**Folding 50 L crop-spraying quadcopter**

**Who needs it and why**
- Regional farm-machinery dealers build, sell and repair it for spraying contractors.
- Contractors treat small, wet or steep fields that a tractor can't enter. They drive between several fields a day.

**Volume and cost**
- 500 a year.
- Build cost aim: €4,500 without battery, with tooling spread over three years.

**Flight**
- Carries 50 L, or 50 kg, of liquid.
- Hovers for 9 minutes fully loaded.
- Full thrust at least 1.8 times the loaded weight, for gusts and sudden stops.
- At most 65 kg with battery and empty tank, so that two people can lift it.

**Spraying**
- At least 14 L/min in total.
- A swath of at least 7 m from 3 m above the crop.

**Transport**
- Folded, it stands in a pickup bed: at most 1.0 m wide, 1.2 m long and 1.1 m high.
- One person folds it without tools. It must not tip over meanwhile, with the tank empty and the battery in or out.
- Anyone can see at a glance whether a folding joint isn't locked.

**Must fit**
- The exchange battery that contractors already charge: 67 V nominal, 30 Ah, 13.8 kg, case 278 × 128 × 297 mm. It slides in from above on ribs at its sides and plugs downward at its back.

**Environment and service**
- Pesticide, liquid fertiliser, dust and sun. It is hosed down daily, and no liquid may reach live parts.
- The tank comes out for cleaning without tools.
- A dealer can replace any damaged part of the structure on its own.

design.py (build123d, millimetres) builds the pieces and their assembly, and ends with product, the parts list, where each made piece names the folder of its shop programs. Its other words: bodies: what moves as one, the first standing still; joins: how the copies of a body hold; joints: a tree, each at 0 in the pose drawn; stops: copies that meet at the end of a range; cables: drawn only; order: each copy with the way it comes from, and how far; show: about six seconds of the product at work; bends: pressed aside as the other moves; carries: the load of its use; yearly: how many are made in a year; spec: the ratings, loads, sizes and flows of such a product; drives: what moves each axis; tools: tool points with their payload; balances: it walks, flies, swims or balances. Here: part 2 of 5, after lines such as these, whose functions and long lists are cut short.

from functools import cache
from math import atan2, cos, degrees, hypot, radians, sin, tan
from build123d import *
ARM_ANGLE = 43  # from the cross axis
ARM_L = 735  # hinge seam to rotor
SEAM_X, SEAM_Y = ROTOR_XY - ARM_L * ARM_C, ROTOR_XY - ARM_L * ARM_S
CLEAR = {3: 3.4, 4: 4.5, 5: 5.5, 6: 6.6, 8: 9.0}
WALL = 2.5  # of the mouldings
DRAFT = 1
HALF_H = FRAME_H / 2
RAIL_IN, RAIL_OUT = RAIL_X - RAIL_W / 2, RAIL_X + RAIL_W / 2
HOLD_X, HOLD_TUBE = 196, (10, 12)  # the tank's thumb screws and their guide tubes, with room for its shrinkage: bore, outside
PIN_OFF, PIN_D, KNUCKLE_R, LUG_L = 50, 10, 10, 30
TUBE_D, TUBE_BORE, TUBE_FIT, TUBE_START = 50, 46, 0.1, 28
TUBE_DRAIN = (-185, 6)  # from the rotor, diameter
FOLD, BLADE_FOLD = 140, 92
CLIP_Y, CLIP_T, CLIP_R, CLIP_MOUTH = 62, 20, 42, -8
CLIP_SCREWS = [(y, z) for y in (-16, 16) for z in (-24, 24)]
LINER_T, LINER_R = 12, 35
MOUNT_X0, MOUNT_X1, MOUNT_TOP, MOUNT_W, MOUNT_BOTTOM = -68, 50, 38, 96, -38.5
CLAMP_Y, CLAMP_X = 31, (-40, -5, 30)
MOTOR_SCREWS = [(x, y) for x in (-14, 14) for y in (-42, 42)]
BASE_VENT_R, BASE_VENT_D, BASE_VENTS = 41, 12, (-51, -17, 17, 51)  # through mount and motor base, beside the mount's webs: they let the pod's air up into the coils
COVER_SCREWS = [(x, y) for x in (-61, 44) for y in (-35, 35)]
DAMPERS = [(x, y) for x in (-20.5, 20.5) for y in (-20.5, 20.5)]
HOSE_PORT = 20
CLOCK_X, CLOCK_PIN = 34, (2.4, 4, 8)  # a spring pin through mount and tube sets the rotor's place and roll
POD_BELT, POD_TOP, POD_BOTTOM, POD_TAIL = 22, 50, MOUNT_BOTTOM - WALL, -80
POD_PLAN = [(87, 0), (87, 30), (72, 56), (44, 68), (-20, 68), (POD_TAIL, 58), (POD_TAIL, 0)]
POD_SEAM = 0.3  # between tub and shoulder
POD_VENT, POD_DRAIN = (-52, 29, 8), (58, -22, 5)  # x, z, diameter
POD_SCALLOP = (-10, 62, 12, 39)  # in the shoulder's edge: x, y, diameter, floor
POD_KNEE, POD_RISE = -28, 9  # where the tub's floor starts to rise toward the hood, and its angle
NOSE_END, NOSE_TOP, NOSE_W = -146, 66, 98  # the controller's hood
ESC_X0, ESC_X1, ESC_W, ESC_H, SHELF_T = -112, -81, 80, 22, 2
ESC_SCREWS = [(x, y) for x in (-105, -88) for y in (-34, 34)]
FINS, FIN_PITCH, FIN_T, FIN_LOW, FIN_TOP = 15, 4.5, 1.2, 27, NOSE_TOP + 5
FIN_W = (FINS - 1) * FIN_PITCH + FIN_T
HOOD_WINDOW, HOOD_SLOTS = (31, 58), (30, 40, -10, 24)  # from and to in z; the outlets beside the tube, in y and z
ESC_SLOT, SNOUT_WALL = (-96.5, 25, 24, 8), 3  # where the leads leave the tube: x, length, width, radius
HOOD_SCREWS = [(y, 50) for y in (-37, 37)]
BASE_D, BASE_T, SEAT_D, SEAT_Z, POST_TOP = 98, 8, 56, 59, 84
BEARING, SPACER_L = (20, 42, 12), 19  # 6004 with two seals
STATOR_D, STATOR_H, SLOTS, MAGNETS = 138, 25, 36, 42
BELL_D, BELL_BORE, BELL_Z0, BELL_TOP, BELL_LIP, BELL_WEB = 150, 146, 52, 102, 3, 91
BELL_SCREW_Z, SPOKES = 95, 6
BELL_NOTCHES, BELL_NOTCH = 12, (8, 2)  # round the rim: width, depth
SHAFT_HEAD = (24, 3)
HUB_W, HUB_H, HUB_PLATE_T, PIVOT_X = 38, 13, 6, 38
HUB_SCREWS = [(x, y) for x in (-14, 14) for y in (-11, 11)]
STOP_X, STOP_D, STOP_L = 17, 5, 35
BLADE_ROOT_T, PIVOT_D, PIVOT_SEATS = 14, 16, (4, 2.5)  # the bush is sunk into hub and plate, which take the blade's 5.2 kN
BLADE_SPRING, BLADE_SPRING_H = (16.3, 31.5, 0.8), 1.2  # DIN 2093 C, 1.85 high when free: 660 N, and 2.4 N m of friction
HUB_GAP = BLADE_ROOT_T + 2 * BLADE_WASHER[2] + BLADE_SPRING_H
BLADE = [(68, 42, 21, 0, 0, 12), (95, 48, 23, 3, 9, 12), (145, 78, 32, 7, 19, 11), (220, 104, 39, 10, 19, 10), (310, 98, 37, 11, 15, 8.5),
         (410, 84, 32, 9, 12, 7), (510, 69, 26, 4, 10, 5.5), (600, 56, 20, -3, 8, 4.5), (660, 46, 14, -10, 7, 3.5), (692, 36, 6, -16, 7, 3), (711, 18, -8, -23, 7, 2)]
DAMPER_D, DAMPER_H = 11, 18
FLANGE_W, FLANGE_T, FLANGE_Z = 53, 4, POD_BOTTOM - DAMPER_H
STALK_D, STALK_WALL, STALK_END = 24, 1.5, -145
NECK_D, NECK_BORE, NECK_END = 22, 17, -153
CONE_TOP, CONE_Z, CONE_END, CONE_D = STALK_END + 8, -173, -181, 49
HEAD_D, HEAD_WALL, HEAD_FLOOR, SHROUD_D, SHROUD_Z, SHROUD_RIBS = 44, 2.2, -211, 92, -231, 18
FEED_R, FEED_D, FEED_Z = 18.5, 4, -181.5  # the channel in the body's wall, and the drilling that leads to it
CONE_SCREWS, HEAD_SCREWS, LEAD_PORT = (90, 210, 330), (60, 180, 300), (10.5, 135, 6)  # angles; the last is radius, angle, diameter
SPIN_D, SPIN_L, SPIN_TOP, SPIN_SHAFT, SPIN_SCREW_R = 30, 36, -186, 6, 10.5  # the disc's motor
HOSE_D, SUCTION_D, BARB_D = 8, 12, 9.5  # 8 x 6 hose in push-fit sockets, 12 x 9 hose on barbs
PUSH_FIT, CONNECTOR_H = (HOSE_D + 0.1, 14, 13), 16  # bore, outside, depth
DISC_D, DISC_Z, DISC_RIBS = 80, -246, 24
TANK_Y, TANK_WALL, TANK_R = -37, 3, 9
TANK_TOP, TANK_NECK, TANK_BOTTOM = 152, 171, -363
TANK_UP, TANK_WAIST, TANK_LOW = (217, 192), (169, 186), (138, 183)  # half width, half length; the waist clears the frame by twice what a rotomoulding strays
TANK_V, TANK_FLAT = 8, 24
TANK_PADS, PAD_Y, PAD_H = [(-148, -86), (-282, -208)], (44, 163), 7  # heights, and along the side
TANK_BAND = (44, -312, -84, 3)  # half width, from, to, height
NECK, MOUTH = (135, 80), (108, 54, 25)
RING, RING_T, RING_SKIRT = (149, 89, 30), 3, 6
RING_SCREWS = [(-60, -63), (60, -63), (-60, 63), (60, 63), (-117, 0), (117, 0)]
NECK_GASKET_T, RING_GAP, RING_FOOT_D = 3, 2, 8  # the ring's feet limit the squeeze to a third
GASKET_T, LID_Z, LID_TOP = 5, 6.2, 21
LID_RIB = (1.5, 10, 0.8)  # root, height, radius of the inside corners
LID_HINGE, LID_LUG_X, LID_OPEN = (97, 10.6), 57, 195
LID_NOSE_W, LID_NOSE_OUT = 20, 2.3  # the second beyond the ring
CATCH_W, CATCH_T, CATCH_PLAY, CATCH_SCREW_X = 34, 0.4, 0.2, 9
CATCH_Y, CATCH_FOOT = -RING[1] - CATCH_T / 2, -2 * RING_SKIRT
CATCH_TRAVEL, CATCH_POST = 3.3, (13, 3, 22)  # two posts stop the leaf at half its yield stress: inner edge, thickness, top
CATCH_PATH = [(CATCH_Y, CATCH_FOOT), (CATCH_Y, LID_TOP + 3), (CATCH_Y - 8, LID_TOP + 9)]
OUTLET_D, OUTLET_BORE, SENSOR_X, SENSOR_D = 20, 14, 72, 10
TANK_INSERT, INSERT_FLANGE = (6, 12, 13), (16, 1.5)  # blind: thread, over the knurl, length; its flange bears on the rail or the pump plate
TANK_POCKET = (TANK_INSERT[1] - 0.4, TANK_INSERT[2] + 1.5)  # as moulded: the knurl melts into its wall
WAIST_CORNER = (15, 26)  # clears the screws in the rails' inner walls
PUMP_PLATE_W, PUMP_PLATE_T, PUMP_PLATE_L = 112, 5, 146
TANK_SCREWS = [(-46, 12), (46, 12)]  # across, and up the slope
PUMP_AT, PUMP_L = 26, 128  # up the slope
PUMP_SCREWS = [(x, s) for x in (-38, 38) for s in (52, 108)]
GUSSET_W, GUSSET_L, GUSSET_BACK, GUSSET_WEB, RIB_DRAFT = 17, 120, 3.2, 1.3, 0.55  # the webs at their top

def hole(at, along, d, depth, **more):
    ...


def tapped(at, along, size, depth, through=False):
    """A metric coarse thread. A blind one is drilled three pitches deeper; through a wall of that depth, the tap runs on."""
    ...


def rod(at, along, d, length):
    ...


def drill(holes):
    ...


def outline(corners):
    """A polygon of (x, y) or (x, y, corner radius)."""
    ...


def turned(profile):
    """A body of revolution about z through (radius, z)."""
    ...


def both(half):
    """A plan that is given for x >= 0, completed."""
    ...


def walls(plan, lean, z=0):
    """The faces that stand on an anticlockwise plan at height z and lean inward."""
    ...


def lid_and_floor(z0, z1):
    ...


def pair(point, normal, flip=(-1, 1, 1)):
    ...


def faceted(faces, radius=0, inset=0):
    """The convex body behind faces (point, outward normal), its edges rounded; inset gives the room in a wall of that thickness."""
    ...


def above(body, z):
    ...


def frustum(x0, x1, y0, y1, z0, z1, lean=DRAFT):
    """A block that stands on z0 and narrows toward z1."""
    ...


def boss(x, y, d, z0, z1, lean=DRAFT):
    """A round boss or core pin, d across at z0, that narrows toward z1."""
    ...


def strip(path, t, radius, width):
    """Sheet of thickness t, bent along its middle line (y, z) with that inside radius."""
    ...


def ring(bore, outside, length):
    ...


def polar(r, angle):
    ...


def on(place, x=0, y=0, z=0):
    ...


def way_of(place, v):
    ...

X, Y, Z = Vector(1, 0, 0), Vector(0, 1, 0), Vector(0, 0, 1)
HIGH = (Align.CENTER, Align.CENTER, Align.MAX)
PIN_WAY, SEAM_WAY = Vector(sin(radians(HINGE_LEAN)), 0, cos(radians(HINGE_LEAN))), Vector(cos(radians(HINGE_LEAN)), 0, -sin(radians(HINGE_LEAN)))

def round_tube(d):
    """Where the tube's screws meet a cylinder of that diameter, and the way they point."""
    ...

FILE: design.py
def make_arm_tube():
    with BuildPart() as p:
        with BuildSketch(Plane.YZ.offset(TUBE_START)):
            Circle(TUBE_D / 2)
            Circle(TUBE_BORE / 2, mode=Mode.SUBTRACT)
        extrude(amount=ARM_L + MOUNT_X1 - TUBE_START)
        chamfer(p.faces().sort_by(Axis.X)[-1].outer_wire().edges(), 0.6)  # leads the mount on
        with BuildSketch():
            with Locations((ARM_L + ESC_SLOT[0], 0)):
                RectangleRounded(*ESC_SLOT[1:])
        extrude(amount=TUBE_D, mode=Mode.SUBTRACT)
        drill([hole((ARM_L, 0, 0), -Z, HOSE_PORT, TUBE_D), hole((ARM_L + CLOCK_X, 0, 0), -Z, CLOCK_PIN[1], TUBE_D), hole((ARM_L + TUBE_DRAIN[0], 0, 0), (0, -2, -1), TUBE_DRAIN[1], TUBE_D)])
        drill([hole(at, along, CLEAR[5], 4) for at, along in round_tube(TUBE_D)])
    return p.part


def folded_axis():
    """Where the folded front right arm crosses its clip: x and z in the frame."""
    arm = Pos(SEAM_X, -SEAM_Y, 0) * Rot(0, 0, -ARM_ANGLE)
    pin = Axis((0, PIN_OFF, 0), PIN_WAY)
    a, b = [(arm * Pos(Vector(Vertex(x, 0, 0).rotate(pin, FOLD)))).position for x in (0, ARM_L)]
    at = a + (b - a) * ((CLIP_Y - a.Y) / (b.Y - a.Y))
    return at.X, at.Z


CLIP_AT = (round(folded_axis()[0] - RAIL_OUT), round(folded_axis()[1]))  # from the rail's face
CLIP_FRAME = Pos(*CLIP_AT) * Rot(0, 0, CLIP_MOUTH)
CLIP_JAW, CLIP_FOOT = 17, (46, 4)
CLIP_KNOBS, CLIP_KNOB_D = [CLIP_FRAME * Pos(CLIP_JAW - 1, s * (CLIP_R - 2)) for s in (-1, 1)], 11  # at the jaws' tips
CLIP_STEM = [(1, -HALF_H + 4), (CLIP_AT[0] - 6, CLIP_AT[1] - 37), (CLIP_AT[0] - 35, CLIP_AT[1] + 13), (22, HALF_H + 8), (1, HALF_H - 4)]


def clip_jaw(outer, inner, grow=0):
    with BuildSketch() as s:
        Circle(outer)
        with Locations((0, -outer)):
            Rectangle(CLIP_JAW + grow, 2 * outer, align=(Align.MIN, Align.MIN))
        with Locations((CLIP_JAW + grow, 0)):
            Rectangle(outer, 3 * outer, align=(Align.MIN, Align.CENTER), mode=Mode.SUBTRACT)
        if inner:
            SlotCenterPoint((outer, 0), (0, 0), 2 * inner, mode=Mode.SUBTRACT)
    return s.sketch


def clip_cells():
    """The cored cells of the stem, between ribs of 3."""
    a, b, c, d = [Vector(*v) for v in ((CLIP_FOOT[1], -27), (CLIP_AT[0] - 6, CLIP_AT[1] - 33), (CLIP_AT[0] - 33, CLIP_AT[1] + 11), (24, 44))]
    cells = [[a, a + (b - a) * 0.25, d, Vector(CLIP_FOOT[1], 32.5)]]
    for k in range(3):
        low, high = [(0.275 + k * 0.245 + t, 0.035 + k * 0.3 + 1.2 * t) for t in (0, 0.22 if k < 2 else 0.235)]
        cells.append([a + (b - a) * low[0], a + (b - a) * high[0], d + (c - d) * high[1], d + (c - d) * low[1]])
    return [[(v.X, v.Y) for v in cell] for cell in cells]


CLIP_HOLES = [hole((CLIP_FOOT[1], y, z), -X, CLEAR[4], CLIP_FOOT[1] + 1) for z, y in CLIP_SCREWS]


def make_arm_clip(holes=CLIP_HOLES):
    """Holds a folded arm; x outward from the rail, y up for a high clip. Cored from both faces."""
    with BuildPart() as p:
        with BuildSketch() as s:
            add(outline(CLIP_STEM))
            add(CLIP_FRAME * clip_jaw(CLIP_R - 3, 0))
            with Locations(*CLIP_KNOBS):
                Circle(CLIP_KNOB_D / 2)
            with Locations(CLIP_FRAME):
                SlotCenterPoint((CLIP_R, 0), (0, 0), 2 * LINER_R, mode=Mode.SUBTRACT)
        for way in (1, -1):
            extrude(s.sketch, way * CLIP_T / 2, taper=DRAFT)
            add(frustum(0, CLIP_FOOT[1], -HALF_H + 2, HALF_H - 2, 0, way * CLIP_FOOT[0] / 2, 0.6))
            add([knob * boss(0, 0, 4.6, way * CLIP_T / 2, way * 1.5) for knob in CLIP_KNOBS], mode=Mode.SUBTRACT)
            for cell in clip_cells():
                pocket = faceted(walls(cell, -way * DRAFT, way * CLIP_T / 2) + [((0, 0, way * 1.5), (0, 0, -way)), ((0, 0, way * CLIP_T), (0, 0, way))])
                add(pocket - boss(*CLIP_AT, 2 * CLIP_R - 6.6, 0, way * 2 * CLIP_T), mode=Mode.SUBTRACT)
        drill(holes)
    return p.part


LINER_THROAT, LINER_OPEN = 25.4, 28.8  # the tube lies aslant in it
LINER_GAP, LINER_LIP_R = 46, 4


def make_clip_liner():
    with BuildPart() as p:
        with BuildSketch():
            add(clip_jaw(LINER_R + 0.1, 0))
            add(outline([(CLIP_JAW + 1, LINER_OPEN), (-LINER_THROAT, LINER_OPEN, 24), (-LINER_THROAT, -LINER_OPEN, 24), (CLIP_JAW + 1, -LINER_OPEN)]), mode=Mode.SUBTRACT)
            for s in (-1, 1):
                add(outline([(CLIP_JAW, s * (LINER_OPEN + 1)), (CLIP_JAW, s * LINER_GAP / 2, LINER_LIP_R), (10, s * LINER_GAP / 2, LINER_LIP_R), (3, s * (LINER_OPEN + 1))]))
        extrude(amount=LINER_T / 2, both=True)
    return p.part


# ================================================================ pod: x outward along the arm from the rotor's axis
MOUNT_R, MOUNT_BORE, MOUNT_SLIT, MOUNT_LEG = 28, TUBE_D + 0.04, 2, 16
MOTOR_VENTS = [polar(s * BASE_VENT_R, a) for s in (-1, 1) for a in BASE_VENTS]
MOUNT_HOLES = [
    *[hole((x, y, MOUNT_TOP), -Z, CLEAR[5], 6) for x, y in MOTOR_SCREWS],
    *[hole((x, y, MOUNT_TOP), -Z, BASE_VENT_D, 6) for x, y in MOTOR_VENTS],
    *[tapped((x, y, MOUNT_TOP), -Z, 4, 5, True) for x, y in COVER_SCREWS],
    *[tapped((x, y, MOUNT_BOTTOM), Z, 4, 9) for x, y in DAMPERS],
    *[hole((x, CLAMP_Y, -8), Z, CLEAR[4], 7.2) for x in CLAMP_X],
    *[tapped((x, CLAMP_Y, MOUNT_SLIT / 2), Z, 4, 10, True) for x in CLAMP_X],
    hole((0, 0, -MOUNT_R), Z, HOSE_PORT, 10),
    hole((CLOCK_X, 0, -MOUNT_R), Z, CLOCK_PIN[1], 6),
]
MOUNT_RECESS, MOUNT_FEET, MOUNT_TRIM = (32, 9.5), 27, -MOUNT_R - 0.5  # the legs are cut back to the last, but over the dampers


def mount_section(bore):
    with BuildSketch() as s:
        Circle(MOUNT_R)
        add(outline(both([(MOUNT_W / 2, MOUNT_TOP - 5, 1), (MOUNT_W / 2, MOUNT_TOP, 1)])))
        for side in (-1, 1):
            add(outline([(side * MOUNT_LEG, -20), (side * MOUNT_LEG, MOUNT_BOTTOM, 1), (side * 25, MOUNT_BOTTOM, 1), (side * 25, -10)]))
            add(outline([(side * 21, 15), (side * 25, 12), (side * 25, MOUNT_TOP - 4), (side * 21, MOUNT_TOP - 4)]))
        add(outline([(20, -8), (CLAMP_Y + 5, -8, 1), (CLAMP_Y + 5, 11, 1), (20, 11)]))
        Circle(bore / 2, mode=Mode.SUBTRACT)
    return s.sketch


def make_motor_mount():
    """A slit extrusion that three screws draw onto the tube, at 1.5 N m with thread locker."""
    with BuildPart() as p:
        extrude(Plane.YZ.offset(MOUNT_X0) * mount_section(MOUNT_BORE), MOUNT_X1 - MOUNT_X0, dir=X)
        Box(-3 * MOUNT_X0, MOUNT_W, MOUNT_SLIT, align=(Align.CENTER, Align.MIN, Align.CENTER), mode=Mode.SUBTRACT)
        with Locations(*[(s * (MOUNT_FEET + 30), 0, MOUNT_TRIM) for s in (-1, 1)]):
            Box(60, MOUNT_W, 20, align=HIGH, mode=Mode.SUBTRACT)
        drill([hole((0, 0, MOUNT_TOP), -Z, *MOUNT_RECESS), *MOUNT_HOLES])
    return p.part


POD_OUTLINE = [(x, -y) for x, y in reversed(POD_PLAN[1:-1])] + POD_PLAN[1:-1]


def tub_body(inset=0):
    faces = walls(POD_OUTLINE, -10, POD_BELT)[:-1] + [((POD_TAIL, 0, POD_BELT), (-1, 0, -0.02)), ((0, 0, POD_BOTTOM), (0, 0, -1)), ((0, 0, 90), (0, 0, 1))]
    faces += pair((0, 40, POD_BOTTOM), (0, 1, -1.1), (1, -1, 1)) + [((POD_KNEE, 0, POD_BOTTOM), (-tan(radians(POD_RISE)), 0, -1))]
    return faceted(faces, 9, inset).split(Plane.XY.offset(POD_BELT), Keep.BOTTOM)


TUB_HOLES = [hole((POD_DRAIN[0], s * 58, POD_DRAIN[1]), Y * -s, POD_DRAIN[2], 12) for s in (-1, 1)]
SHOULDER_HOLES = [hole((POD_VENT[0], s * 64, POD_VENT[1]), Y * -s, POD_VENT[2], 12) for s in (-1, 1)]


def make_pod_tub(holes=TUB_HOLES):
    with BuildPart() as p:
        add(tub_body())
        add(tub_body(WALL), mode=Mode.SUBTRACT)
        with BuildSketch(Plane.YZ.offset(POD_TAIL - 5)):  # the tube's notch
            Circle(TUBE_D / 2 + 1)
            add(outline(both([(TUBE_D / 2 + 0.99, -0.8), (TUBE_D / 2 + 2, POD_BELT + 2)])))
        extrude(amount=15, mode=Mode.SUBTRACT)
        add([boss(x, y, CLEAR[4] + 0.1, MOUNT_BOTTOM + 1, POD_BOTTOM - 1) for x, y in DAMPERS], mode=Mode.SUBTRACT)
        add(boss(0, 0, HOSE_PORT + 0.1, MOUNT_BOTTOM + 1, POD_BOTTOM - 1), mode=Mode.SUBTRACT)
        drill(holes)
    return p.part


def shoulder_body(inset=0):
    faces = walls(POD_OUTLINE, 3, POD_BELT)[:-1] + walls(POD_OUTLINE, 30, POD_BELT + 12)[:-1]
    faces += [((POD_TAIL, 0, POD_BELT), (-1, 0, 0.02)), ((0, 0, POD_TOP), (0, 0, 1)), ((0, 0, -40), (0, 0, -1))]
    return above(faceted(faces, 6, inset), POD_BELT + POD_SEAM)


SHOULDER_SEATS = [(x, y, MOUNT_TOP + SHELF_T * (x < 0)) for x, y in COVER_SCREWS]


def scallops(wall=0):
    x, y, d, floor = POD_SCALLOP
    return [boss(x, s * y, d + 2 * wall, POD_TOP + 1, floor - wall) for s in (-1, 1)]


def shoulder_wells():
    """What the top half of the mould forms: the screws' wells and the scallops."""
    wells = [well for x, y, z in SHOULDER_SEATS for well in (boss(x, y, 8.6, POD_TOP + 1, z + 2), boss(x, y, CLEAR[4] + 0.1, z + 3, z - 1))]
    return wells + scallops()


def make_pod_shoulder(holes=SHOULDER_HOLES):
    with BuildPart() as p:
        add(shoulder_body())
        add(shoulder_body(WALL), mode=Mode.SUBTRACT)
        add([boss(x, y, 12.4, POD_TOP - 1.5, z) for x, y, z in SHOULDER_SEATS])
        add([backing & shoulder_body(1) for backing in scallops(2)])
        add(shoulder_wells(), mode=Mode.SUBTRACT)
        add([boss(0, 0, BASE_D + 1.4, POD_TOP - 15, POD_TOP + 1), frustum(-71, -40, -15, 15, POD_TOP - 4, POD_TOP + 1)], mode=Mode.SUBTRACT)
        add(frustum(POD_TAIL - 5, POD_TAIL + 6, -43, 43, POD_BELT - 1, MOUNT_TOP + SHELF_T + 0.5), mode=Mode.SUBTRACT)
        add(frustum(POD_TAIL - 5, POD_TAIL + 6, -15, 15, POD_BELT - 1, POD_TOP - WALL - 0.3), mode=Mode.SUBTRACT)
        drill(holes)
    return p.part


HOOD_MOUTH = POD_TAIL - 0.5


def hood_body(inset=0):
    faces = [((NOSE_END, 0, 0), (-1, 0, 0)), ((0, 0, 0), (1, 0, 0)), ((HOOD_MOUTH, 0, NOSE_TOP), (-0.02, 0, 1)), ((HOOD_MOUTH, 0, POD_BOTTOM + 1), (-0.02, 0, -1)), ((NOSE_END, 0, 14), (-1, 0, -0.42))]
    faces += pair((HOOD_MOUTH, NOSE_W / 2, 0), (-0.03, 1, 0), (1, -1, 1)) + pair((HOOD_MOUTH, 28, POD_BOTTOM + 1), (-0.04, 1, -0.8), (1, -1, 1))
    return faceted(faces, 6, inset).split(Plane.YZ.offset(HOOD_MOUTH), Keep.BOTTOM)


HOOD_RIBS, HOOD_END, FIN_X0 = (40, 47, 54), NOSE_END + WALL, NOSE_END + 9  # the last where the fins stand through the roof


def hood_opening(y0, y1, z0, z1, x0, x1):
    """Formed by the core, from x0 to x1."""
    return Rot(0, -90, 0) * frustum(z0, z1, y0, y1, -x0, -x1)


def make_controller_hood():
    with BuildPart() as p:
        add(hood_body())
        for z in HOOD_RIBS:  # ribs on both cheeks
            add(Rot(0, -90, 0) * frustum(z - 1.3, z + 1.3, -NOSE_W / 2 - 1.5, NOSE_W / 2 + 1.5, -HOOD_MOUTH, -NOSE_END - 12, 0.6))
        add(hood_body(WALL), mode=Mode.SUBTRACT)
        add(hood_opening(-FIN_W / 2 - 1.6, FIN_W / 2 + 1.6, NOSE_TOP - 8, NOSE_TOP + 5, HOOD_MOUTH + 1, FIN_X0 - 1), mode=Mode.SUBTRACT)  # the air's way in
        add(hood_opening(-FIN_W / 2, FIN_W / 2, *HOOD_WINDOW, HOOD_END + 1, NOSE_END - 1), mode=Mode.SUBTRACT)
        add([hood_opening(*sorted(s * y for y in HOOD_SLOTS[:2]), *HOOD_SLOTS[2:], -120, NOSE_END - 1) for s in (-1, 1)], mode=Mode.SUBTRACT)
        add(Rot(0, -90, 0) * boss(0, 0, TUBE_D + 1.6, 120, -NOSE_END + 2), mode=Mode.SUBTRACT)
        add([Rot(0, -90, 0) * boss(z, y, CLEAR[3] + 0.1, -HOOD_END - 1, -NOSE_END + 1) for y, z in HOOD_SCREWS], mode=Mode.SUBTRACT)
    return p.part


SNOUT = (ESC_SLOT[1] + 2 * SNOUT_WALL, ESC_SLOT[2] + 2 * SNOUT_WALL, ESC_SLOT[3] + SNOUT_WALL)


def make_controller_shelf():
    """A fork round the controller's snout."""
    w, fork, crotch = ESC_W / 2 + 1, SNOUT[1] / 2 + 1, ESC_X1 + 1
    with BuildPart() as p:
        with BuildSketch():
            add(outline([(ESC_X0 + 1, -w, 4), (-54, -w, 4), (-54, w, 4), (ESC_X0 + 1, w, 4), (ESC_X0 + 1, fork, 4), (crotch, fork, 8), (crotch, -fork, 8), (ESC_X0 + 1, -fork, 4)]))
            with Locations(*COVER_SCREWS[:2]):
                Circle(CLEAR[4] / 2, mode=Mode.SUBTRACT)
            with Locations(*ESC_SCREWS):
                Circle(CLEAR[3] / 2, mode=Mode.SUBTRACT)
        extrude(amount=SHELF_T)
    return p.part


ESC_Z = MOUNT_TOP + SHELF_T
ESC_HOLES = [*[tapped((x, y, ESC_Z), Z, 3, 7) for x, y in ESC_SCREWS], *[tapped((HOOD_END, y, z), X, 3, 7) for y, z in HOOD_SCREWS]]


def make_controller():
    """Its power stage lies on the fins' base. Its snout is bedded on the tube in sealant, round the leads' slot; two posts carry the hood."""
    top, knee = ESC_Z + ESC_H, HOOD_WINDOW[1] + 1
    fin = outline([(ESC_X1, top), (ESC_X1, FIN_TOP, 3), (FIN_X0, FIN_TOP, 3), (FIN_X0, knee), (HOOD_END + 1, knee), (HOOD_END + 1, FIN_LOW), (ESC_X0, FIN_LOW), (ESC_X0, top)])
    with BuildPart() as p:
        with BuildSketch(Plane.XY.offset(ESC_Z)):
            with Locations((ESC_SLOT[0], 0)):
                RectangleRounded(*SNOUT)
                RectangleRounded(*ESC_SLOT[1:], mode=Mode.SUBTRACT)
        extrude(amount=TUBE_D / 4 - ESC_Z)
        add(rod((0, 0, 0), -X, TUBE_D + 0.1, -NOSE_END), mode=Mode.SUBTRACT)
        with Locations((ESC_X0, 0, ESC_Z)):
            Box(ESC_X1 - ESC_X0, ESC_W, ESC_H, align=(Align.MIN, Align.CENTER, Align.MIN))
        with Locations((ESC_X0, 0, FIN_LOW)):
            Box(2, FIN_W, top - FIN_LOW, align=(Align.MAX, Align.CENTER, Align.MIN))
        add([Solid.extrude(Plane.XZ.offset(FIN_W / 2 - k * FIN_PITCH) * fin, Y * FIN_T) for k in range(FINS)])
        with Locations(*[(ESC_X0, y, z) for y, z in HOOD_SCREWS]):
            Box(ESC_X0 - HOOD_END, 6, 8, align=(Align.MAX, Align.CENTER, Align.CENTER))
        drill(ESC_HOLES)
    return p.part


# ================================================================ motor and propeller, about the rotor's axis
BEARING_TOP = MOUNT_TOP + 2 * BEARING[2] + SPACER_L
BASE_OUTSIDE = [(SEAT_D / 2 - 0.7, POST_TOP), (SEAT_D / 2, POST_TOP - 0.7), (SEAT_D / 2, SEAT_Z), (SEAT_D / 2 + 3, SEAT_Z), (SEAT_D / 2 + 3, MOUNT_TOP + BASE_T + 2), (SEAT_D / 2 + 5, MOUNT_TOP + BASE_T),
                (BASE_D / 2 - 0.5, MOUNT_TOP + BASE_T), (BASE_D / 2, MOUNT_TOP + BASE_T - 0.5), (BASE_D / 2, MOUNT_TOP)]
BASE_INSIDE = [(BEARING[1] / 2 + 0.6, MOUNT_TOP), (BEARING[1] / 2, MOUNT_TOP + 0.6), (BEARING[1] / 2, BEARING_TOP), (18, BEARING_TOP), (18, POST_TOP)]
BASE_HOLES = [*[tapped((x, y, MOUNT_TOP), Z, 5, BASE_T, True) for x, y in MOTOR_SCREWS],
              *[hole((x, y, MOUNT_TOP), Z, BASE_VENT_D, BASE_T + 1) for x, y in MOTOR_VENTS]]


def make_motor_base():
    """Both bearings go in from below; thrust carries them against the lip at the top."""
    with BuildPart() as p:
        add(turned(BASE_OUTSIDE + BASE_INSIDE))
        drill(BASE_HOLES)
    return p.part


INNER_SPACER, OUTER_SPACER = (BEARING[0] + 0.2, 25), (37, BEARING[1] - 0.2)


def make_inner_spacer():
    return ring(*INNER_SPACER, SPACER_L)


def make_outer_spacer():
    return ring(*OUTER_SPACER, SPACER_L)


def make_stator():
    with BuildPart() as p:
        with BuildSketch(Plane.XY.offset(SEAT_Z)):
            Circle(50)
            with PolarLocations(58, SLOTS):
                Rectangle(20, 4)
            with PolarLocations(STATOR_D / 2 - 1.1, SLOTS):
                Rectangle(1.8, 9.6)
            with PolarLocations(38.5, SPOKES):
                SlotOverall(26, 11, rotation=90, mode=Mode.SUBTRACT)
            Circle(SEAT_D / 2 + 0.02, mode=Mode.SUBTRACT)
        extrude(amount=STATOR_H)
        with BuildSketch(Plane.XY.offset(SEAT_Z - 5)):  # the coils
            with PolarLocations(58.5, SLOTS):
                Rectangle(15, 8.2)
        extrude(amount=STATOR_H + 10)
    return p.part


BELL_SCREWS = [Vector(*polar(1, a)) for a in range(30, 360, 360 // SPOKES)]


def make_magnet_ring():
    with BuildPart() as p:
        with Locations((0, 0, BELL_Z0)):
            add(ring(BELL_BORE, BELL_D, BELL_TOP - BELL_LIP - BELL_Z0))
        with BuildSketch(Plane.XY.offset(SEAT_Z)):  # the magnets
            with PolarLocations(STATOR_D / 2 + 2.6, MAGNETS):
                Rectangle(3.8, 8.6)
        extrude(amount=STATOR_H)
        drill([hole(v * BELL_D / 2 + Z * BELL_SCREW_Z, -v, CLEAR[3], 3) for v in BELL_SCREWS])
    return p.part


BELL_SPIGOT = (BELL_BORE - 0.06) / 2
BELL_OUTSIDE = [(12.5, BEARING_TOP), (13, BEARING_TOP + 0.5), (13, POST_TOP + 1.5), (23, POST_TOP + 1.5), (24, POST_TOP + 2.5), (24, BELL_WEB), (BELL_SPIGOT - 0.6, BELL_WEB), (BELL_SPIGOT, BELL_WEB + 0.6),
                (BELL_SPIGOT, BELL_TOP - BELL_LIP), (BELL_D / 2, BELL_TOP - BELL_LIP), (BELL_D / 2, BELL_TOP - 1), (BELL_D / 2 - 1, BELL_TOP)]
BELL_INSIDE = [(BEARING[0] / 2 + 0.5, BELL_TOP), (BEARING[0] / 2, BELL_TOP - 0.5), (BEARING[0] / 2, BEARING_TOP + 1), (BEARING[0] / 2 + 0.6, BEARING_TOP)]
BELL_HOLES = [*[tapped((x, y, BELL_TOP), -Z, 5, 11) for x, y in HUB_SCREWS], *[tapped(v * BELL_SPIGOT + Z * BELL_SCREW_Z, -v, 3, 8) for v in BELL_SCREWS]]


def bell_windows():
    with BuildSketch() as s:
        Circle(BELL_SPIGOT - 5)
        Circle(29, mode=Mode.SUBTRACT)
        with PolarLocations(BELL_D / 4, SPOKES, 30):
            Rectangle(BELL_D / 2, 8, mode=Mode.SUBTRACT)
        fillet(s.vertices(), 6)
    return s.sketch


def make_bell_top():
    """Spoked, so that the propeller draws air through the coils."""
    with BuildPart() as p:
        add(turned(BELL_OUTSIDE + BELL_INSIDE))
        extrude(Plane.XY.offset(BELL_TOP) * bell_windows(), BELL_TOP - BELL_WEB, dir=-Z, mode=Mode.SUBTRACT)
        with Locations((0, 0, BELL_TOP)):
            with PolarLocations(BELL_SPIGOT - 2, BELL_NOTCHES, 180 / BELL_NOTCHES):
                Box(14, *BELL_NOTCH, align=HIGH, mode=Mode.SUBTRACT)
        drill(BELL_HOLES)
    return p.part


SHAFT_END, SHAFT_THREAD, SHAFT_HOLE = MOUNT_TOP + 1, 16, 22
SHAFT_PROFILE = [(BEARING[0] / 2 - 0.7, SHAFT_END), (BEARING[0] / 2, SHAFT_END + 0.7), (BEARING[0] / 2, BEARING_TOP + 0.1), (BEARING[0] / 2 + 0.015, BEARING_TOP + 0.6), (BEARING[0] / 2 + 0.015, BELL_TOP),
                 (SHAFT_HEAD[0] / 2 - 0.02, BELL_TOP), (SHAFT_HEAD[0] / 2 - 0.02, BELL_TOP + SHAFT_HEAD[1] - 0.6), (SHAFT_HEAD[0] / 2 - 0.6, BELL_TOP + SHAFT_HEAD[1])]
SHAFT_HOLLOW, SHAFT_WASHER = (14, 36), (8.4, 23, 4)


def make_motor_shaft():
    """Pressed into the bell; its head takes the thrust and centres the hub. It ends short, so that its screw clamps both inner rings."""
    with BuildPart() as p:
        add(turned([(0, SHAFT_END), *SHAFT_PROFILE, (0, SHAFT_PROFILE[-1][1])]))
        drill([tapped((0, 0, SHAFT_END), Z, 8, SHAFT_THREAD) | {"depth": SHAFT_HOLE}, hole((0, 0, SHAFT_PROFILE[-1][1]), -Z, *SHAFT_HOLLOW)])
    return p.part


HUB_SEAT, HUB_BORE, PIVOT_BOLT = HUB_H - 6, 16, 8.4


def make_propeller_hub():
    with BuildPart() as p:
        with BuildSketch():
            SlotCenterToCenter(2 * PIVOT_X, HUB_W)
        extrude(amount=HUB_H)
        drill([hole((0, 0, 0), Z, SHAFT_HEAD[0], SHAFT_HEAD[1] + 0.5), hole((0, 0, 0), Z, HUB_BORE, HUB_H + 1)])
        for s in (-1, 1):
            drill([hole((s * PIVOT_X, 0, HUB_H), -Z, *bore) for bore in ((PIVOT_D, PIVOT_SEATS[0]), (PIVOT_BOLT, HUB_H + 1))])
            drill([hole((s * STOP_X, 0, HUB_H), -Z, STOP_D, HUB_H + 1)])
        for x, y in HUB_SCREWS:
            drill([hole((x, y, HUB_H), -Z, 10, HUB_H - HUB_SEAT), hole((x, y, HUB_H), -Z, CLEAR[5], HUB_H + 1)])
    return p.part


HUB_PLATE_SEATS = [hole((s * PIVOT_X, 0, 0), Z, PIVOT_D, PIVOT_SEATS[1]) for s in (-1, 1)]
HUB_PLATE_HOLES = [hole((s * STOP_X, 0, 0), Z, STOP_D + 0.2, 3.5) for s in (-1, 1)]


def make_hub_plate(holes=HUB_PLATE_SEATS + HUB_PLATE_HOLES):
    """Ties the two bushes together; its blind holes brace the stop pins and keep them in, and the hub's screws go in through it."""
    with BuildPart() as p:
        with BuildSketch():
            SlotCenterToCenter(2 * PIVOT_X, HUB_W)
            SlotOverall(22, 12, mode=Mode.SUBTRACT)
            with Locations((-PIVOT_X, 0), (PIVOT_X, 0)):
                Circle(PIVOT_BOLT / 2, mode=Mode.SUBTRACT)
            with Locations(*HUB_SCREWS):
                Circle(4.6, mode=Mode.SUBTRACT)
        extrude(amount=HUB_PLATE_T)
        drill(holes)
    return p.part

BLADE_BUSH = (8.2, PIVOT_D - 0.04, HUB_GAP + sum(PIVOT_SEATS))


def make_blade_bush():
    """The bolt clamps hub, bush and plate solid at 25 N m: 19.5 kN at most, against its nut's proof load of 38 kN and at 135 MPa under the washers. Only the disc spring presses on the blade."""
    return ring(*BLADE_BUSH)


def make_blade_spring():
    bore, outside, t = BLADE_SPRING
    with BuildPart() as p:
        add(turned([(outside / 2, 0), (outside / 2, t), (bore / 2, BLADE_SPRING_H), (bore / 2, BLADE_SPRING_H - t)]))
    return p.part


def aerofoil(r, chord, ahead, high, angle, thick, turn):
    def at(u, side):
        half = thick * (1.485 * u ** 0.5 - 0.63 * u - 1.758 * u ** 2 + 1.4215 * u ** 3 - 0.5075 * u ** 4) + 0.3 * u
        rise = 0.14 * chord * min(angle / 7, 1) * u * (1 - u) + side * half
        return Vector(r - PIVOT_X, turn * (ahead - u * chord * cos(radians(angle)) - rise * sin(radians(angle))), high - u * chord * sin(radians(angle)) + rise * cos(radians(angle)))
    steps = (1, 0.75, 0.5, 0.28, 0.12, 0.03)
    points = [*[at(u, 1) for u in steps], at(0, 0), *[at(u, -1) for u in reversed(steps)]]
    return Wire([Edge.make_spline(points, parameters=list(range(13))), Edge.make_line(points[-1], points[0])])


def make_blade(turn=1):
    """56 x 20 inch folding blade about its pivot; turn 1 runs anticlockwise. Its shoulders meet the hub's stop pin when it is folded."""
    shoulder = STOP_D / 2 - (PIVOT_X - STOP_X) * cos(radians(BLADE_FOLD))
    with BuildPart() as p:
        with BuildSketch():
            Circle(18)
            add(outline([(shoulder, -24), (33, -23, 2), (33, 23, 2), (shoulder, 24)]))
            Circle(PIVOT_D / 2 + 0.02, mode=Mode.SUBTRACT)
        extrude(amount=BLADE_ROOT_T / 2, both=True)
        add(Solid.make_loft([aerofoil(*row, turn) for row in BLADE]))
    return p.part


def make_blade_clockwise():
    return make_blade(-1)


# ================================================================ atomiser
def make_damper():
    """Rubber bobbin, M4 stud above and M4 thread below."""
    with BuildPart() as p:
        r = DAMPER_D / 2
        add(turned([(0, 9.5), (2, 9.5), (2, 0), (r, 0), (r, -3), (r - 1.5, -DAMPER_H / 2), (r, 3 - DAMPER_H), (r, -DAMPER_H), (2, -DAMPER_H), (2, 8 - DAMPER_H), (0, 8 - DAMPER_H)]))
    return p.part


def make_stalk_flange():
    with BuildPart() as p:
        with BuildSketch():
            RectangleRounded(FLANGE_W, FLANGE_W, 7)
            Circle(HOSE_PORT / 2, mode=Mode.SUBTRACT)
            with Locations(*DAMPERS):
                Circle(CLEAR[4] / 2, mode=Mode.SUBTRACT)
        extrude(amount=FLANGE_T)
    return p.part


STALK_L = FLANGE_Z - FLANGE_T - STALK_END


def make_stalk():
    return ring(STALK_D - 2 * STALK_WALL, STALK_D, STALK_L)


SPIGOT_R = STALK_D / 2 - STALK_WALL - 0.1
CONE_OUTSIDE = [(SPIGOT_R - 0.4, CONE_TOP), (SPIGOT_R, CONE_TOP - 0.4), (SPIGOT_R, STALK_END), (NECK_D / 2, STALK_END), (NECK_D / 2, NECK_END), (CONE_D / 2, CONE_Z + 1), (CONE_D / 2, CONE_END)]
CONE_INSIDE = [(HEAD_D / 2 + 0.05, CONE_END), (HEAD_D / 2 + 0.05, CONE_Z), (HEAD_D / 2 - 1.5, CONE_Z), (NECK_BORE / 2, NECK_END), (NECK_BORE / 2, CONE_TOP)]
CONE_SCREW_Z = (CONE_Z + CONE_END) / 2
CONE_HOLES = [hole((*polar(CONE_D / 2, a), CONE_SCREW_Z), (*polar(-1, a), 0), CLEAR[3], 5) for a in CONE_SCREWS]


def make_stalk_cone():
    with BuildPart() as p:
        add(turned(CONE_OUTSIDE + CONE_INSIDE))
        drill(CONE_HOLES)
    return p.part


BODY_OUTSIDE = [(HEAD_D / 2 - 0.6, CONE_Z), (HEAD_D / 2, CONE_Z - 0.6), (HEAD_D / 2, HEAD_FLOOR)]
BODY_INSIDE = [(SPIN_D / 2 + 0.5, HEAD_FLOOR), (SPIN_D / 2 + 0.05, HEAD_FLOOR + 0.5), (SPIN_D / 2 + 0.05, SPIN_TOP)]
SPIN_SCREWS = [(0, s * SPIN_SCREW_R) for s in (-1, 1)]
BODY_HOLES = [
    tapped((0, 0, CONE_Z), -Z, 8, 7) | {"depth": 9.5},  # the hose's connector
    tapped((-HEAD_D / 2, 0, FEED_Z), X, 5, 6.5) | {"depth": HEAD_D / 2 + FEED_R},  # across to the channel; a set screw plugs it
    hole((FEED_R, 0, HEAD_FLOOR), Z, FEED_D, FEED_Z - HEAD_FLOOR + 2.5),
    hole((*polar(*LEAD_PORT[:2]), CONE_Z), -Z, LEAD_PORT[2], CONE_Z - SPIN_TOP + 1),
    *[hole((x, y, CONE_Z), -Z, CLEAR[3], CONE_Z - SPIN_TOP + 1) for x, y in SPIN_SCREWS],
    *[tapped((*polar(HEAD_D / 2, a), CONE_SCREW_Z), (*polar(-1, a), 0), 3, 6.5) for a in CONE_SCREWS],
    *[tapped((*polar(FEED_R, a), HEAD_FLOOR), Z, 3, 7) for a in HEAD_SCREWS],
]


def make_atomiser_body():
    """The motor hangs in its bore, in heat paste. The liquid runs through its top and down its wall, and carries off the motor's 30 W."""
    with BuildPart() as p:
        add(turned([(0, CONE_Z), *BODY_OUTSIDE, *BODY_INSIDE, (0, SPIN_TOP)]))
        drill(BODY_HOLES)
    return p.part


def make_hose_connector():
    bore, outside, depth = PUSH_FIT
    with BuildPart() as p:
        add(turned([(2.5, -5), (3.5, -5), (4, -4.5), (4, 0), (outside / 2, 0), (outside / 2, CONNECTOR_H - 3), (outside / 2 - 1.5, CONNECTOR_H), (bore / 2, CONNECTOR_H),
                    (bore / 2, CONNECTOR_H - depth), (2.5, CONNECTOR_H - depth)]))
    return p.part


HEAD_R, HEAD_UNDER = HEAD_D / 2 + 0.35, HEAD_FLOOR - HEAD_WALL
HEAD_TOP_SIDE = [(HEAD_R, HEAD_FLOOR), (34, HEAD_FLOOR - 3), (SHROUD_D / 2 - 0.3, SHROUD_Z + 6), (SHROUD_D / 2, SHROUD_Z)]
HEAD_UNDERSIDE = [(SHROUD_D / 2 - HEAD_WALL, SHROUD_Z), (SHROUD_D / 2 - HEAD_WALL - 0.3, SHROUD_Z + 5), (33, HEAD_UNDER - 2.9), (HEAD_R, HEAD_UNDER)]


def head_openings():
    """For the motor, for the liquid, which falls through into the disc's well, and for the screws."""
    sizes = [(0, 0, SPIN_D + 0.5), (FEED_R, 0, FEED_D + 0.6), *[(*polar(FEED_R, a), CLEAR[3] + 0.1) for a in HEAD_SCREWS]]
    return [boss(*size, HEAD_UNDER - 1, HEAD_FLOOR + 1) for size in sizes]


def make_atomiser_head():
    """The ribbed shroud over the disc."""
    with BuildPart() as p:
        add(turned([(0, HEAD_FLOOR), *HEAD_TOP_SIDE, *HEAD_UNDERSIDE, (0, HEAD_UNDER)]))
        rib = faceted([*pair((0, 0.7, HEAD_FLOOR), (0, 1, 0.02), (1, -1, 1)), ((HEAD_R + 1, 0, 0), (-1, 0, 0)), ((0, 0, HEAD_FLOOR), (0, 0, 1)), ((38, 0, HEAD_FLOOR), (2, 0, 1)),
                       ((0, 0, SHROUD_Z + 6), (0, 0, -1))]) - turned([(0, SHROUD_Z), *[(r + 0.8, z + 0.8) for r, z in HEAD_UNDERSIDE], (0, HEAD_UNDER + 0.8)])
        add([Rot(0, 0, a) * rib for a in range(0, 360, 360 // SHROUD_RIBS)])
        add(head_openings(), mode=Mode.SUBTRACT)
    return p.part


SPIN_HOLES = [tapped((x, y, SPIN_TOP), -Z, 3, 8) | {"depth": 8} for x, y in SPIN_SCREWS]
SPIN_MAGNET = (SPIN_TOP - 29, 15, 19)  # from, diameter, length
DISC_HUB = DISC_Z + 12
SHAFT_FLAT = 2.4


def make_disc_motor():
    z, d, length = SPIN_MAGNET
    with BuildPart() as p:
        add(rod((0, 0, SPIN_TOP), -Z, SPIN_D, SPIN_L))
        drill([hole((0, 0, SPIN_TOP - SPIN_L), Z, SPIN_SHAFT + 0.06, SPIN_L - 3), *SPIN_HOLES])
        add(rod((0, 0, z - 0.1), Z, d + 0.6, length + 0.2), mode=Mode.SUBTRACT)
    return p.part


def make_disc_motor_rotor():
    z, d, length = SPIN_MAGNET
    with BuildPart() as p:
        add([rod((0, 0, DISC_Z + 4), Z, SPIN_SHAFT, SPIN_TOP - DISC_Z - 7.5), rod((0, 0, z), Z, d, length)])
        with Locations((SHAFT_FLAT + 5, 0, DISC_HUB + 1)):
            Box(10, 10, 20, align=HIGH, mode=Mode.SUBTRACT)
        drill([tapped((0, 0, DISC_Z + 4), Z, 3, 7) | {"depth": 7}])
    return p.part


DISC_UNDERSIDE = [(CLEAR[3] / 2, DISC_Z + 2), (3.6, DISC_Z + 2), (3.7, DISC_Z), (28, DISC_Z), (DISC_D / 2, DISC_Z + 8), (DISC_D / 2, DISC_Z + 9)]


def make_atomiser_disc():
    """Liquid falls into the well and is flung off between the ribs."""
    with BuildPart() as p:
        add(turned([*DISC_UNDERSIDE, (DISC_D / 2 - 2, DISC_Z + 9), (27.4, DISC_Z + 2), (5.6, DISC_Z + 2), (5.3, DISC_HUB), (CLEAR[3] / 2, DISC_HUB)]))
        rib = faceted([*pair((0, 0.75, DISC_Z), (0, 1, 0.02), (1, -1, 1)), ((21, 0, DISC_Z), (-1, 0, 0.7)), ((DISC_D / 2 - 1.2, 0, 0), (1, 0, 0)), ((0, 0, DISC_Z + 1), (0, 0, -1)),
                       ((27.7, 0, DISC_Z + 1), (8, 0, -12)), ((0, 0, DISC_Z + 10.5), (0, 0, 1))])
        add([Rot(0, 0, a) * rib for a in range(0, 360, 360 // DISC_RIBS)])
        with BuildSketch(Plane.XY.offset(DISC_Z + 4)):
            Circle(SPIN_SHAFT / 2 + 0.03)
            with Locations((SHAFT_FLAT + 5.03, 0)):
                Rectangle(10, 10, mode=Mode.SUBTRACT)
        extrude(amount=10, taper=-0.6, mode=Mode.SUBTRACT)
    return p.part


# ================================================================ tank: z from the top of the rails
def chamfered(w, l, across, along):
    return both([(w - across, -l), (w, along - l), (w, l - along), (w - across, l)])


V_SLOPE = tan(radians(TANK_V))


def tank_pad(z0, z1, inset):
    """A raised panel that stiffens the sump's side."""
    less = inset * tan(radians(20)) - 0.6
    y0, y1, z0, z1 = PAD_Y[0] + less, PAD_Y[1] - less, z0 + less, z1 - less
    with BuildPart() as p:
        extrude(Plane.YZ.offset(TANK_LOW[0] - inset - 0.5) * outline([(y0, z0, 27 - less), (y1, z0, 14 - less), (y1, z1, 14 - less), (y0, z1, 27 - less)]), PAD_H + 0.5, dir=X, taper=50)
    return p.part


def tank_band(inset):
    """The upright band that stiffens the sump's front and back."""
    less = inset * tan(radians(20)) - 0.6
    w, z0, z1, high = TANK_BAND
    with BuildPart() as p:
        extrude(Plane.XZ.offset(TANK_LOW[1] - inset - 0.5) * outline(both([(w - less, z0 + less, 14 - less), (w - less, z1 - less, 14 - less)])), high + 0.5, dir=-Y, taper=50)
    return p.part


SLOPE = Pos(0, TANK_FLAT, TANK_BOTTOM) * Rot(TANK_V, 0, 0)  # the rear half of the floor; y runs up it
SLOPES = [SLOPE, Rot(0, 0, 180) * SLOPE]
PLATE_INSERTS, HOLD_INSERTS = [s * Pos(x, y) for s in SLOPES for x, y in TANK_SCREWS], [Pos(s * HOLD_X, -TANK_Y) for s in (-1, 1)]


def insert_room(inset):
    """The wall closes over each insert, so that no screw reaches the liquid."""
    r, top, seat, sunk = TANK_POCKET[0] / 2 + inset, TANK_POCKET[1] + inset, INSERT_FLANGE[0] / 2 + inset, INSERT_FLANGE[1]
    return turned([(0, -1), (seat, -1), (seat, sunk + 0.6 * inset), (r, sunk + 1.2 * inset), (r, top, inset + 0.5), (0, top)])


@cache
def tank_body(inset=0):
    """Shoulder, waist between the rails, ribbed sump and neck."""
    upper_plan, lower_plan = chamfered(*TANK_UP, 90, 22), chamfered(*TANK_LOW, 18, 18)
    upper = walls(upper_plan, 0) + lid_and_floor(0, TANK_TOP)
    upper += pair((TANK_UP[0], 0, TANK_TOP - 40), (1, 0, 0.55)) + pair((0, TANK_UP[1], TANK_TOP - 40), (0, 1, 0.45), (1, -1, 1)) + walls(upper_plan, 26, TANK_TOP - 40)[0::2]
    waist = walls(chamfered(*TANK_WAIST, *WAIST_CORNER), 0) + lid_and_floor(-74, 40) + pair((TANK_WAIST[0], 0, -38), (1, 0, -1))
    sump = walls(lower_plan, 0) + lid_and_floor(TANK_BOTTOM, -20) + pair((0, TANK_FLAT, TANK_BOTTOM), (0, V_SLOPE, -1), (1, -1, 1))
    sump += [(p, n) for s in (-1, 1) for p, n in pair((TANK_LOW[0], 0, TANK_BOTTOM + 36), (0.75, s * V_SLOPE, -1))] + pair((0, TANK_LOW[1], TANK_BOTTOM + 46), (0, 1, -1), (1, -1, 1))
    neck = walls(chamfered(*NECK, 20, 20), 8, TANK_NECK - 8) + lid_and_floor(TANK_TOP - 40, TANK_NECK)
    with BuildPart() as p:
        add([faceted(faces, TANK_R, inset) for faces in (upper, waist, sump)])
        if inset:  # the wall rounds the steps on its inside
            fillet([e for e in p.edges() if -80 < e.center().Z < 45 and e.is_interior], inset + 0.7)
        add(faceted(neck, TANK_R, inset))
        roof = p.faces().filter_by(Plane.XY).sort_by(Axis.Z)[-2]
        fillet(roof.inner_wires()[0].edges(), 5 + inset)
        for z0, z1 in TANK_PADS:
            body = tank_pad(z0, z1, inset)
            add([body, body.mirror(Plane.XZ), body.mirror(Plane.YZ), Rot(0, 0, 180) * body])
        add([Rot(0, 0, a) * tank_band(inset) for a in (0, 180)])
        add([place * insert_room(inset) for place in PLATE_INSERTS + HOLD_INSERTS], mode=Mode.SUBTRACT)
    return p.part


TANK_HOLES = [
    hole((0, 0, TANK_BOTTOM), Z, OUTLET_D, 6), hole((SENSOR_X, 0, TANK_BOTTOM), Z, SENSOR_D, 6),
    *[hole((x, y, TANK_NECK), -Z, CLEAR[4], 6) for x, y in RING_SCREWS],
]


def make_tank():
    with BuildPart() as p:
        add(tank_body())
        add(tank_body(TANK_WALL), mode=Mode.SUBTRACT)
        with BuildSketch(Plane.XY.offset(TANK_NECK)):
            RectangleRounded(2 * MOUTH[0], 2 * MOUTH[1], MOUTH[2])
        extrude(amount=-2 * TANK_WALL, mode=Mode.SUBTRACT)
        drill(TANK_HOLES)
    return p.part


def oblong(size, less, z0, z1, lean):
    """A rounded block from z0 to z1, so much less than size at z0, whose sides lean in."""
    with BuildPart() as p:
        with BuildSketch(Plane.XY.offset(z0)):
            RectangleRounded(2 * (size[0] - less), 2 * (size[1] - less), size[2] - less)
        extrude(amount=z1 - z0, taper=lean)
    return p.part


def hinge_lug(x, y0, z0):
    y, z = LID_HINGE
    if z0 < 0:  # on the ring
        side = outline([(y0, z0), (y + 5, z0), (y + 4.7, z + 5, 4.6), (y - 5.2, z + 5, 4), (y - 5.5, RING_T - 0.5), (y0, RING_T - 0.5)])
    else:
        side = outline([(y0, z0), (y + 5, z0), (y + 4.8, z + 5, 4.6), (y0, z + 5)])
    return Solid.extrude(Plane.YZ.offset(x - 3) * side, (6, 0, 0)) & frustum(x - 2, x + 2, 0, 200, z0, 30, 0.6)


RING_LUGS = [s * (LID_LUG_X + k * 4.2) for s in (-1, 1) for k in (-1, 1)]
CATCH_SCREWS = [(s * CATCH_SCREW_X, -RING[1], -RING_SKIRT) for s in (-1, 1)]
RING_HOLES = [*[hole((s * (LID_LUG_X + 7), *LID_HINGE), X * -s, 4, 15) for s in (-1, 1)], *[hole(at, Y, CLEAR[3], WALL + 1) for at in CATCH_SCREWS]]


def ring_room():
    return oblong(RING, WALL, -RING_SKIRT, 0, DRAFT)


def make_neck_ring(holes=RING_HOLES):
    """z from its underside. The apron in front carries the catch, and the two posts stop it."""
    with BuildPart() as p:
        add(oblong(RING, 0, -RING_SKIRT, RING_T, DRAFT))
        add([hinge_lug(x, RING[1] - 1.5, -RING_SKIRT) for x in RING_LUGS])
        add([ring_room(), oblong(MOUTH, -0.1, RING_T + 1, -1, DRAFT)], mode=Mode.SUBTRACT)
        add(frustum(-CATCH_W / 2, CATCH_W / 2, -RING[1], WALL - RING[1], -RING_SKIRT, CATCH_FOOT, 0.6))
        edge, t, top = CATCH_POST
        stop, beside = CATCH_Y - CATCH_T / 2 - CATCH_TRAVEL, CATCH_W / 2 + 0.5
        for s in (-1, 1):
            add([frustum(*sorted((s * x, s * (beside + t))), stop - t, y, -RING_SKIRT, top, 0.6) for x, y in ((edge, stop), (beside, 1.8 - RING[1]))])
        add([boss(x, y, RING_FOOT_D, 0, -RING_GAP) for x, y in RING_SCREWS])
        add([boss(x, y, CLEAR[4] + 0.2, RING_T + 1, -RING_GAP - 1) for x, y in RING_SCREWS], mode=Mode.SUBTRACT)
        drill(holes)
    return p.part


def make_neck_gasket():
    """Closed-cell EPDM sponge between tank and ring; it runs outside every screw."""
    with BuildPart() as p:
        with BuildSketch():
            add(outline(chamfered(NECK[0] - TANK_R, NECK[1] - TANK_R, 15, 15)))
            RectangleRounded(2 * MOUTH[0], 2 * MOUTH[1], MOUTH[2], mode=Mode.SUBTRACT)
            with Locations(*RING_SCREWS):
                Circle(RING_FOOT_D / 2 + 0.2, mode=Mode.SUBTRACT)
        extrude(amount=NECK_GASKET_T)
    return p.part


def make_lid_gasket():
    """Soft closed-cell EPDM sponge: some 50 N close the lid on it."""
    with BuildPart() as p:
        add(oblong(RING, 2, 0, GASKET_T, 0))
        add(oblong(RING, 11, 0, GASKET_T, 0), mode=Mode.SUBTRACT)
    return p.part


LID_HOLES = [hole((s * (LID_LUG_X + 3), *LID_HINGE), X * -s, 4.2, 7) for s in (-1, 1)]
VENT_D, VENT_Y = 10, -20


def lid_room():
    """The hollow of the lid, and the two cells that core its nose inside and outside the sealing rim."""
    rim, cell = 5 - RING[1], LID_NOSE_W / 2 - 2
    return [oblong(RING, 5 + WALL * 1.1, LID_Z, LID_TOP - WALL, 25),
            *[frustum(-cell, cell, *ys, LID_Z, LID_TOP - WALL) for ys in ((rim + 2.9, rim + 20), (2 - RING[1] - LID_NOSE_OUT, rim + 0.2))]]


def ribbed_room():
    """The lid's hollow. Ribs run from each hinge to the far front corner, and from the nose to each rear one: they hold the corners down on the gasket."""
    (t, high, radius), roof, (x, y) = LID_RIB, LID_TOP - WALL, (RING[0] - 9, RING[1] - 9)
    ends = [(Vector(s * a[0], a[1]), Vector(s * b[0], b[1])) for s in (-1, 1) for a, b in (((-LID_LUG_X, RING[1]), (x, -y)), ((LID_NOSE_W / 2, -RING[1]), (x, y)))]
    with BuildPart() as p:
        add(lid_room()[0])
        add([Location(Plane(a, x_dir=b - a, z_dir=Z)) * frustum(0, (b - a).length, -t / 2, t / 2, roof, roof - high, RIB_DRAFT) for a, b in ends], mode=Mode.SUBTRACT)
        fillet(p.edges().group_by(Axis.Z)[-1], radius)
    return p.part


def make_lid(holes=LID_HOLES):
    with BuildPart() as p:
        add(oblong(RING, 5, LID_Z, LID_TOP, 25))
        fillet(p.edges().group_by(Axis.Z)[-1], 5)
        add([hinge_lug(s * LID_LUG_X, RING[1] - 11, LID_Z) for s in (-1, 1)])
        add(frustum(-LID_NOSE_W / 2, LID_NOSE_W / 2, -RING[1] - LID_NOSE_OUT, 20 - RING[1], LID_Z, LID_TOP))
        add([ribbed_room(), *lid_room()[1:], boss(0, VENT_Y, VENT_D, LID_TOP - WALL - 0.01, LID_TOP + 1, 0)], mode=Mode.SUBTRACT)
        drill(holes)
    return p.part


CATCH_HOLES = [hole(at, -Y, CLEAR[3], 1) for at in CATCH_SCREWS]
CATCH_R, CATCH_WINDOW = 2, (LID_NOSE_W + 2, LID_Z - 2, LID_TOP + CATCH_PLAY)  # width, from, to


def make_lid_catch():
    """A leaf spring on the ring. The lid's nose pushes its tab aside and is caught square in the window; a finger pulls the tab to let go."""
    width, low, high = CATCH_WINDOW
    with BuildPart() as p:
        add(strip(CATCH_PATH, CATCH_T, CATCH_R, CATCH_W))
        with BuildSketch(Plane.XZ.offset(-CATCH_Y)):
            with Locations((0, (low + high) / 2)):
                RectangleRounded(width, high - low, 1)
        extrude(amount=1, both=True, mode=Mode.SUBTRACT)
        drill(CATCH_HOLES)
    return p.part


def make_vent_valve():
    with BuildPart() as p:
        add(turned([(1.5, 3), (11, 3), (14, 0), (VENT_D / 2, 0), (VENT_D / 2, -WALL), (VENT_D / 2 + 0.6, -WALL), (VENT_D / 2 - 0.5, -WALL - 3), (1.5, -WALL - 3)]))
    return p.part


OUTLET_TOP, OUTLET_END, BARB_Z, BARB_OUT, CAP_THREAD = 13, -32, -18, 24, (16, 7)


def make_outlet():
    """Bulkhead tee, M20 x 1.5, with a barb toward each pump; the strainer screws into its lower end."""
    r = OUTLET_D / 2
    with BuildPart() as p:
        add(turned([(0, OUTLET_END), (r, OUTLET_END), (r, -4), (r + 4, -4), (r + 4, 0), (r, 0), (r, OUTLET_TOP), (0, OUTLET_TOP)]))
        add(rod((0, -BARB_OUT, BARB_Z), Y, BARB_D, 2 * BARB_OUT))
        drill([hole((0, 0, OUTLET_TOP), -Z, OUTLET_BORE, 50), hole((0, -BARB_OUT, BARB_Z), Y, 7.5, 2 * BARB_OUT + 1), hole((0, 0, OUTLET_END), Z, CAP_THREAD[0], CAP_THREAD[1] + 1)])
    return p.part


def make_strainer():
    """The drain cap with the mesh tube on it: it comes out from below, by hand."""
    r, thread, top = OUTLET_BORE / 2 - 0.1, OUTLET_END + CAP_THREAD[1], 60
    with BuildPart() as p:
        add(turned([(0, OUTLET_END - 14), (6, OUTLET_END - 14), (8, OUTLET_END - 10), (6, OUTLET_END - 5), (9, OUTLET_END - 3), (9, OUTLET_END), (CAP_THREAD[0] / 2, OUTLET_END), (CAP_THREAD[0] / 2, thread),
                    (r, thread), (r, top), (0, top)]))
        add(rod((0, 0, BARB_Z - 5), Z, 2 * r - 2.4, top - BARB_Z + 3), mode=Mode.SUBTRACT)
        drill([hole((*polar(r, a), BARB_Z), (*polar(-1, a), 0), 7.5, 2 * r + 1) for a in (0, 90)])
        drill([hole((*polar(r, a), z), (*polar(-1, a), 0), 5, 2 * r + 1) for a in (0, 90) for z in range(OUTLET_TOP + 4, top - 5, 12)])
    return p.part


def make_level_sensor():
    with BuildPart() as p:
        add(turned([(0, -15), (5, -15), (5, -7), (8, -7), (8, 0), (SENSOR_D / 2, 0), (SENSOR_D / 2, 14), (4, 16), (4, 52), (0, 52)]))
    return p.part


def pump_plate_path():
    z = TANK_BOTTOM - PUMP_PLATE_T / 2
    knee = TANK_FLAT + PUMP_PLATE_T / 2 * tan(radians(TANK_V / 2))
    end = on(SLOPE, 0, PUMP_PLATE_L, -PUMP_PLATE_T / 2)
    return [(-end.Y, end.Z), (-knee, z), (knee, z), (end.Y, end.Z)]


PUMP_PLATE_CUTS = [hole((0, 0, TANK_BOTTOM), -Z, 30, 6), *[hole(on(s, 0, y), way_of(s, -Z), 52, 6) for s in SLOPES for y in (48, 108)],
                   *[hole(p.position, way_of(p, -Z), 8, 6) for p in PLATE_INSERTS]]
PUMP_PLATE_HOLES = [tapped(on(s, x, PUMP_AT + y), way_of(s, -Z), 4, PUMP_PLATE_T, True) for s in SLOPES for x, y in PUMP_SCREWS]
PUMP_PLATE_R = 12


def make_pump_plate():
    with BuildPart() as p:
        add(strip(pump_plate_path(), PUMP_PLATE_T, PUMP_PLATE_R, PUMP_PLATE_W))
        drill(PUMP_PLATE_CUTS + PUMP_PLATE_HOLES)
    return p.part


PUMP_AXIS, PUMP_PORTS, PUMP_FOOT = -30, (-18, -48), 5.6
PUMP_INLET = -14  # its axis meets the outlet's between the two barbs: the hose makes one bend of 8 degrees, with room for R 85
STEM_D, STEM_OUT, STEM_Y, PUMP_PLUG = 10, 75, 18, (-35, 120, -14)  # the delivery stems, of which one is open, and the socket of the lead


def make_pump():
    """Hangs under z = 0; y runs from the valve head to the motor."""
    with BuildPart() as p:
        with BuildSketch(Plane.XZ):
            add(outline(both([(28, -75, 10), (60, -62, 8), (60, -4, 8), (40, 0)])))
        extrude(amount=-36)
        with BuildSketch(Plane.XZ.offset(-36)):
            with Locations((0, -33)):
                RectangleRounded(62, 66, 14)
        extrude(amount=-26)
        with BuildSketch(Plane.XZ.offset(-62)):
            with Locations((0, PUMP_AXIS)):
                RectangleRounded(54, -2 * PUMP_AXIS, 16)
        extrude(amount=62 - PUMP_L)
        with Locations((0, 80, 0)):
            Box(90, 72, PUMP_FOOT, align=HIGH)
        with Locations(*[(0, 95, z) for z in (-23, -30, -37)]):  # cooling ribs
            Box(60, 56, 2.5)
        add([rod((-STEM_OUT, STEM_Y, z), X, STEM_D, 2 * STEM_OUT) for z in PUMP_PORTS])
        add([rod((0, -14, PUMP_INLET), Y, BARB_D, 15), rod(PUMP_PLUG, X, 11, 10)])
        add([rod((0, 66, PUMP_AXIS), Y, 30, 52), rod((0, 8, PUMP_AXIS), Y, 8.06, PUMP_L), rod((0, 12, PUMP_AXIS), Y, 26, 16)], mode=Mode.SUBTRACT)
        drill([hole((x, y, 0), -Z, CLEAR[4], 6) for x, y in PUMP_SCREWS])
    return p.part


ELBOW_X, ELBOW_L = STEM_OUT - 6, 22


def make_hose_elbow():
    """Swivels on the pump's stem, which runs along -x; a finger on its collet lets the hose go."""
    bore, outside, depth = PUSH_FIT
    with BuildPart() as p:
        add([rod((-STEM_OUT - 2, 0, 0), X, outside, 16), rod((-ELBOW_X, 0, 0), Y, outside - 1, ELBOW_L)])
        drill([hole((-STEM_OUT + 14, 0, 0), -X, STEM_D, 14), hole((-ELBOW_X, ELBOW_L, 0), -Y, bore, depth)])
    return p.part


def make_pump_rotor():
    """Magnet rotor, shaft and the eccentric that works the diaphragms."""
    with BuildPart() as p:
        add([rod((0, 8.5, 0), Y, 8, 115), rod((0, 66.1, 0), Y, 29, 51.8), rod((1.5, 14, 0), Y, 20, 12)])
    return p.part
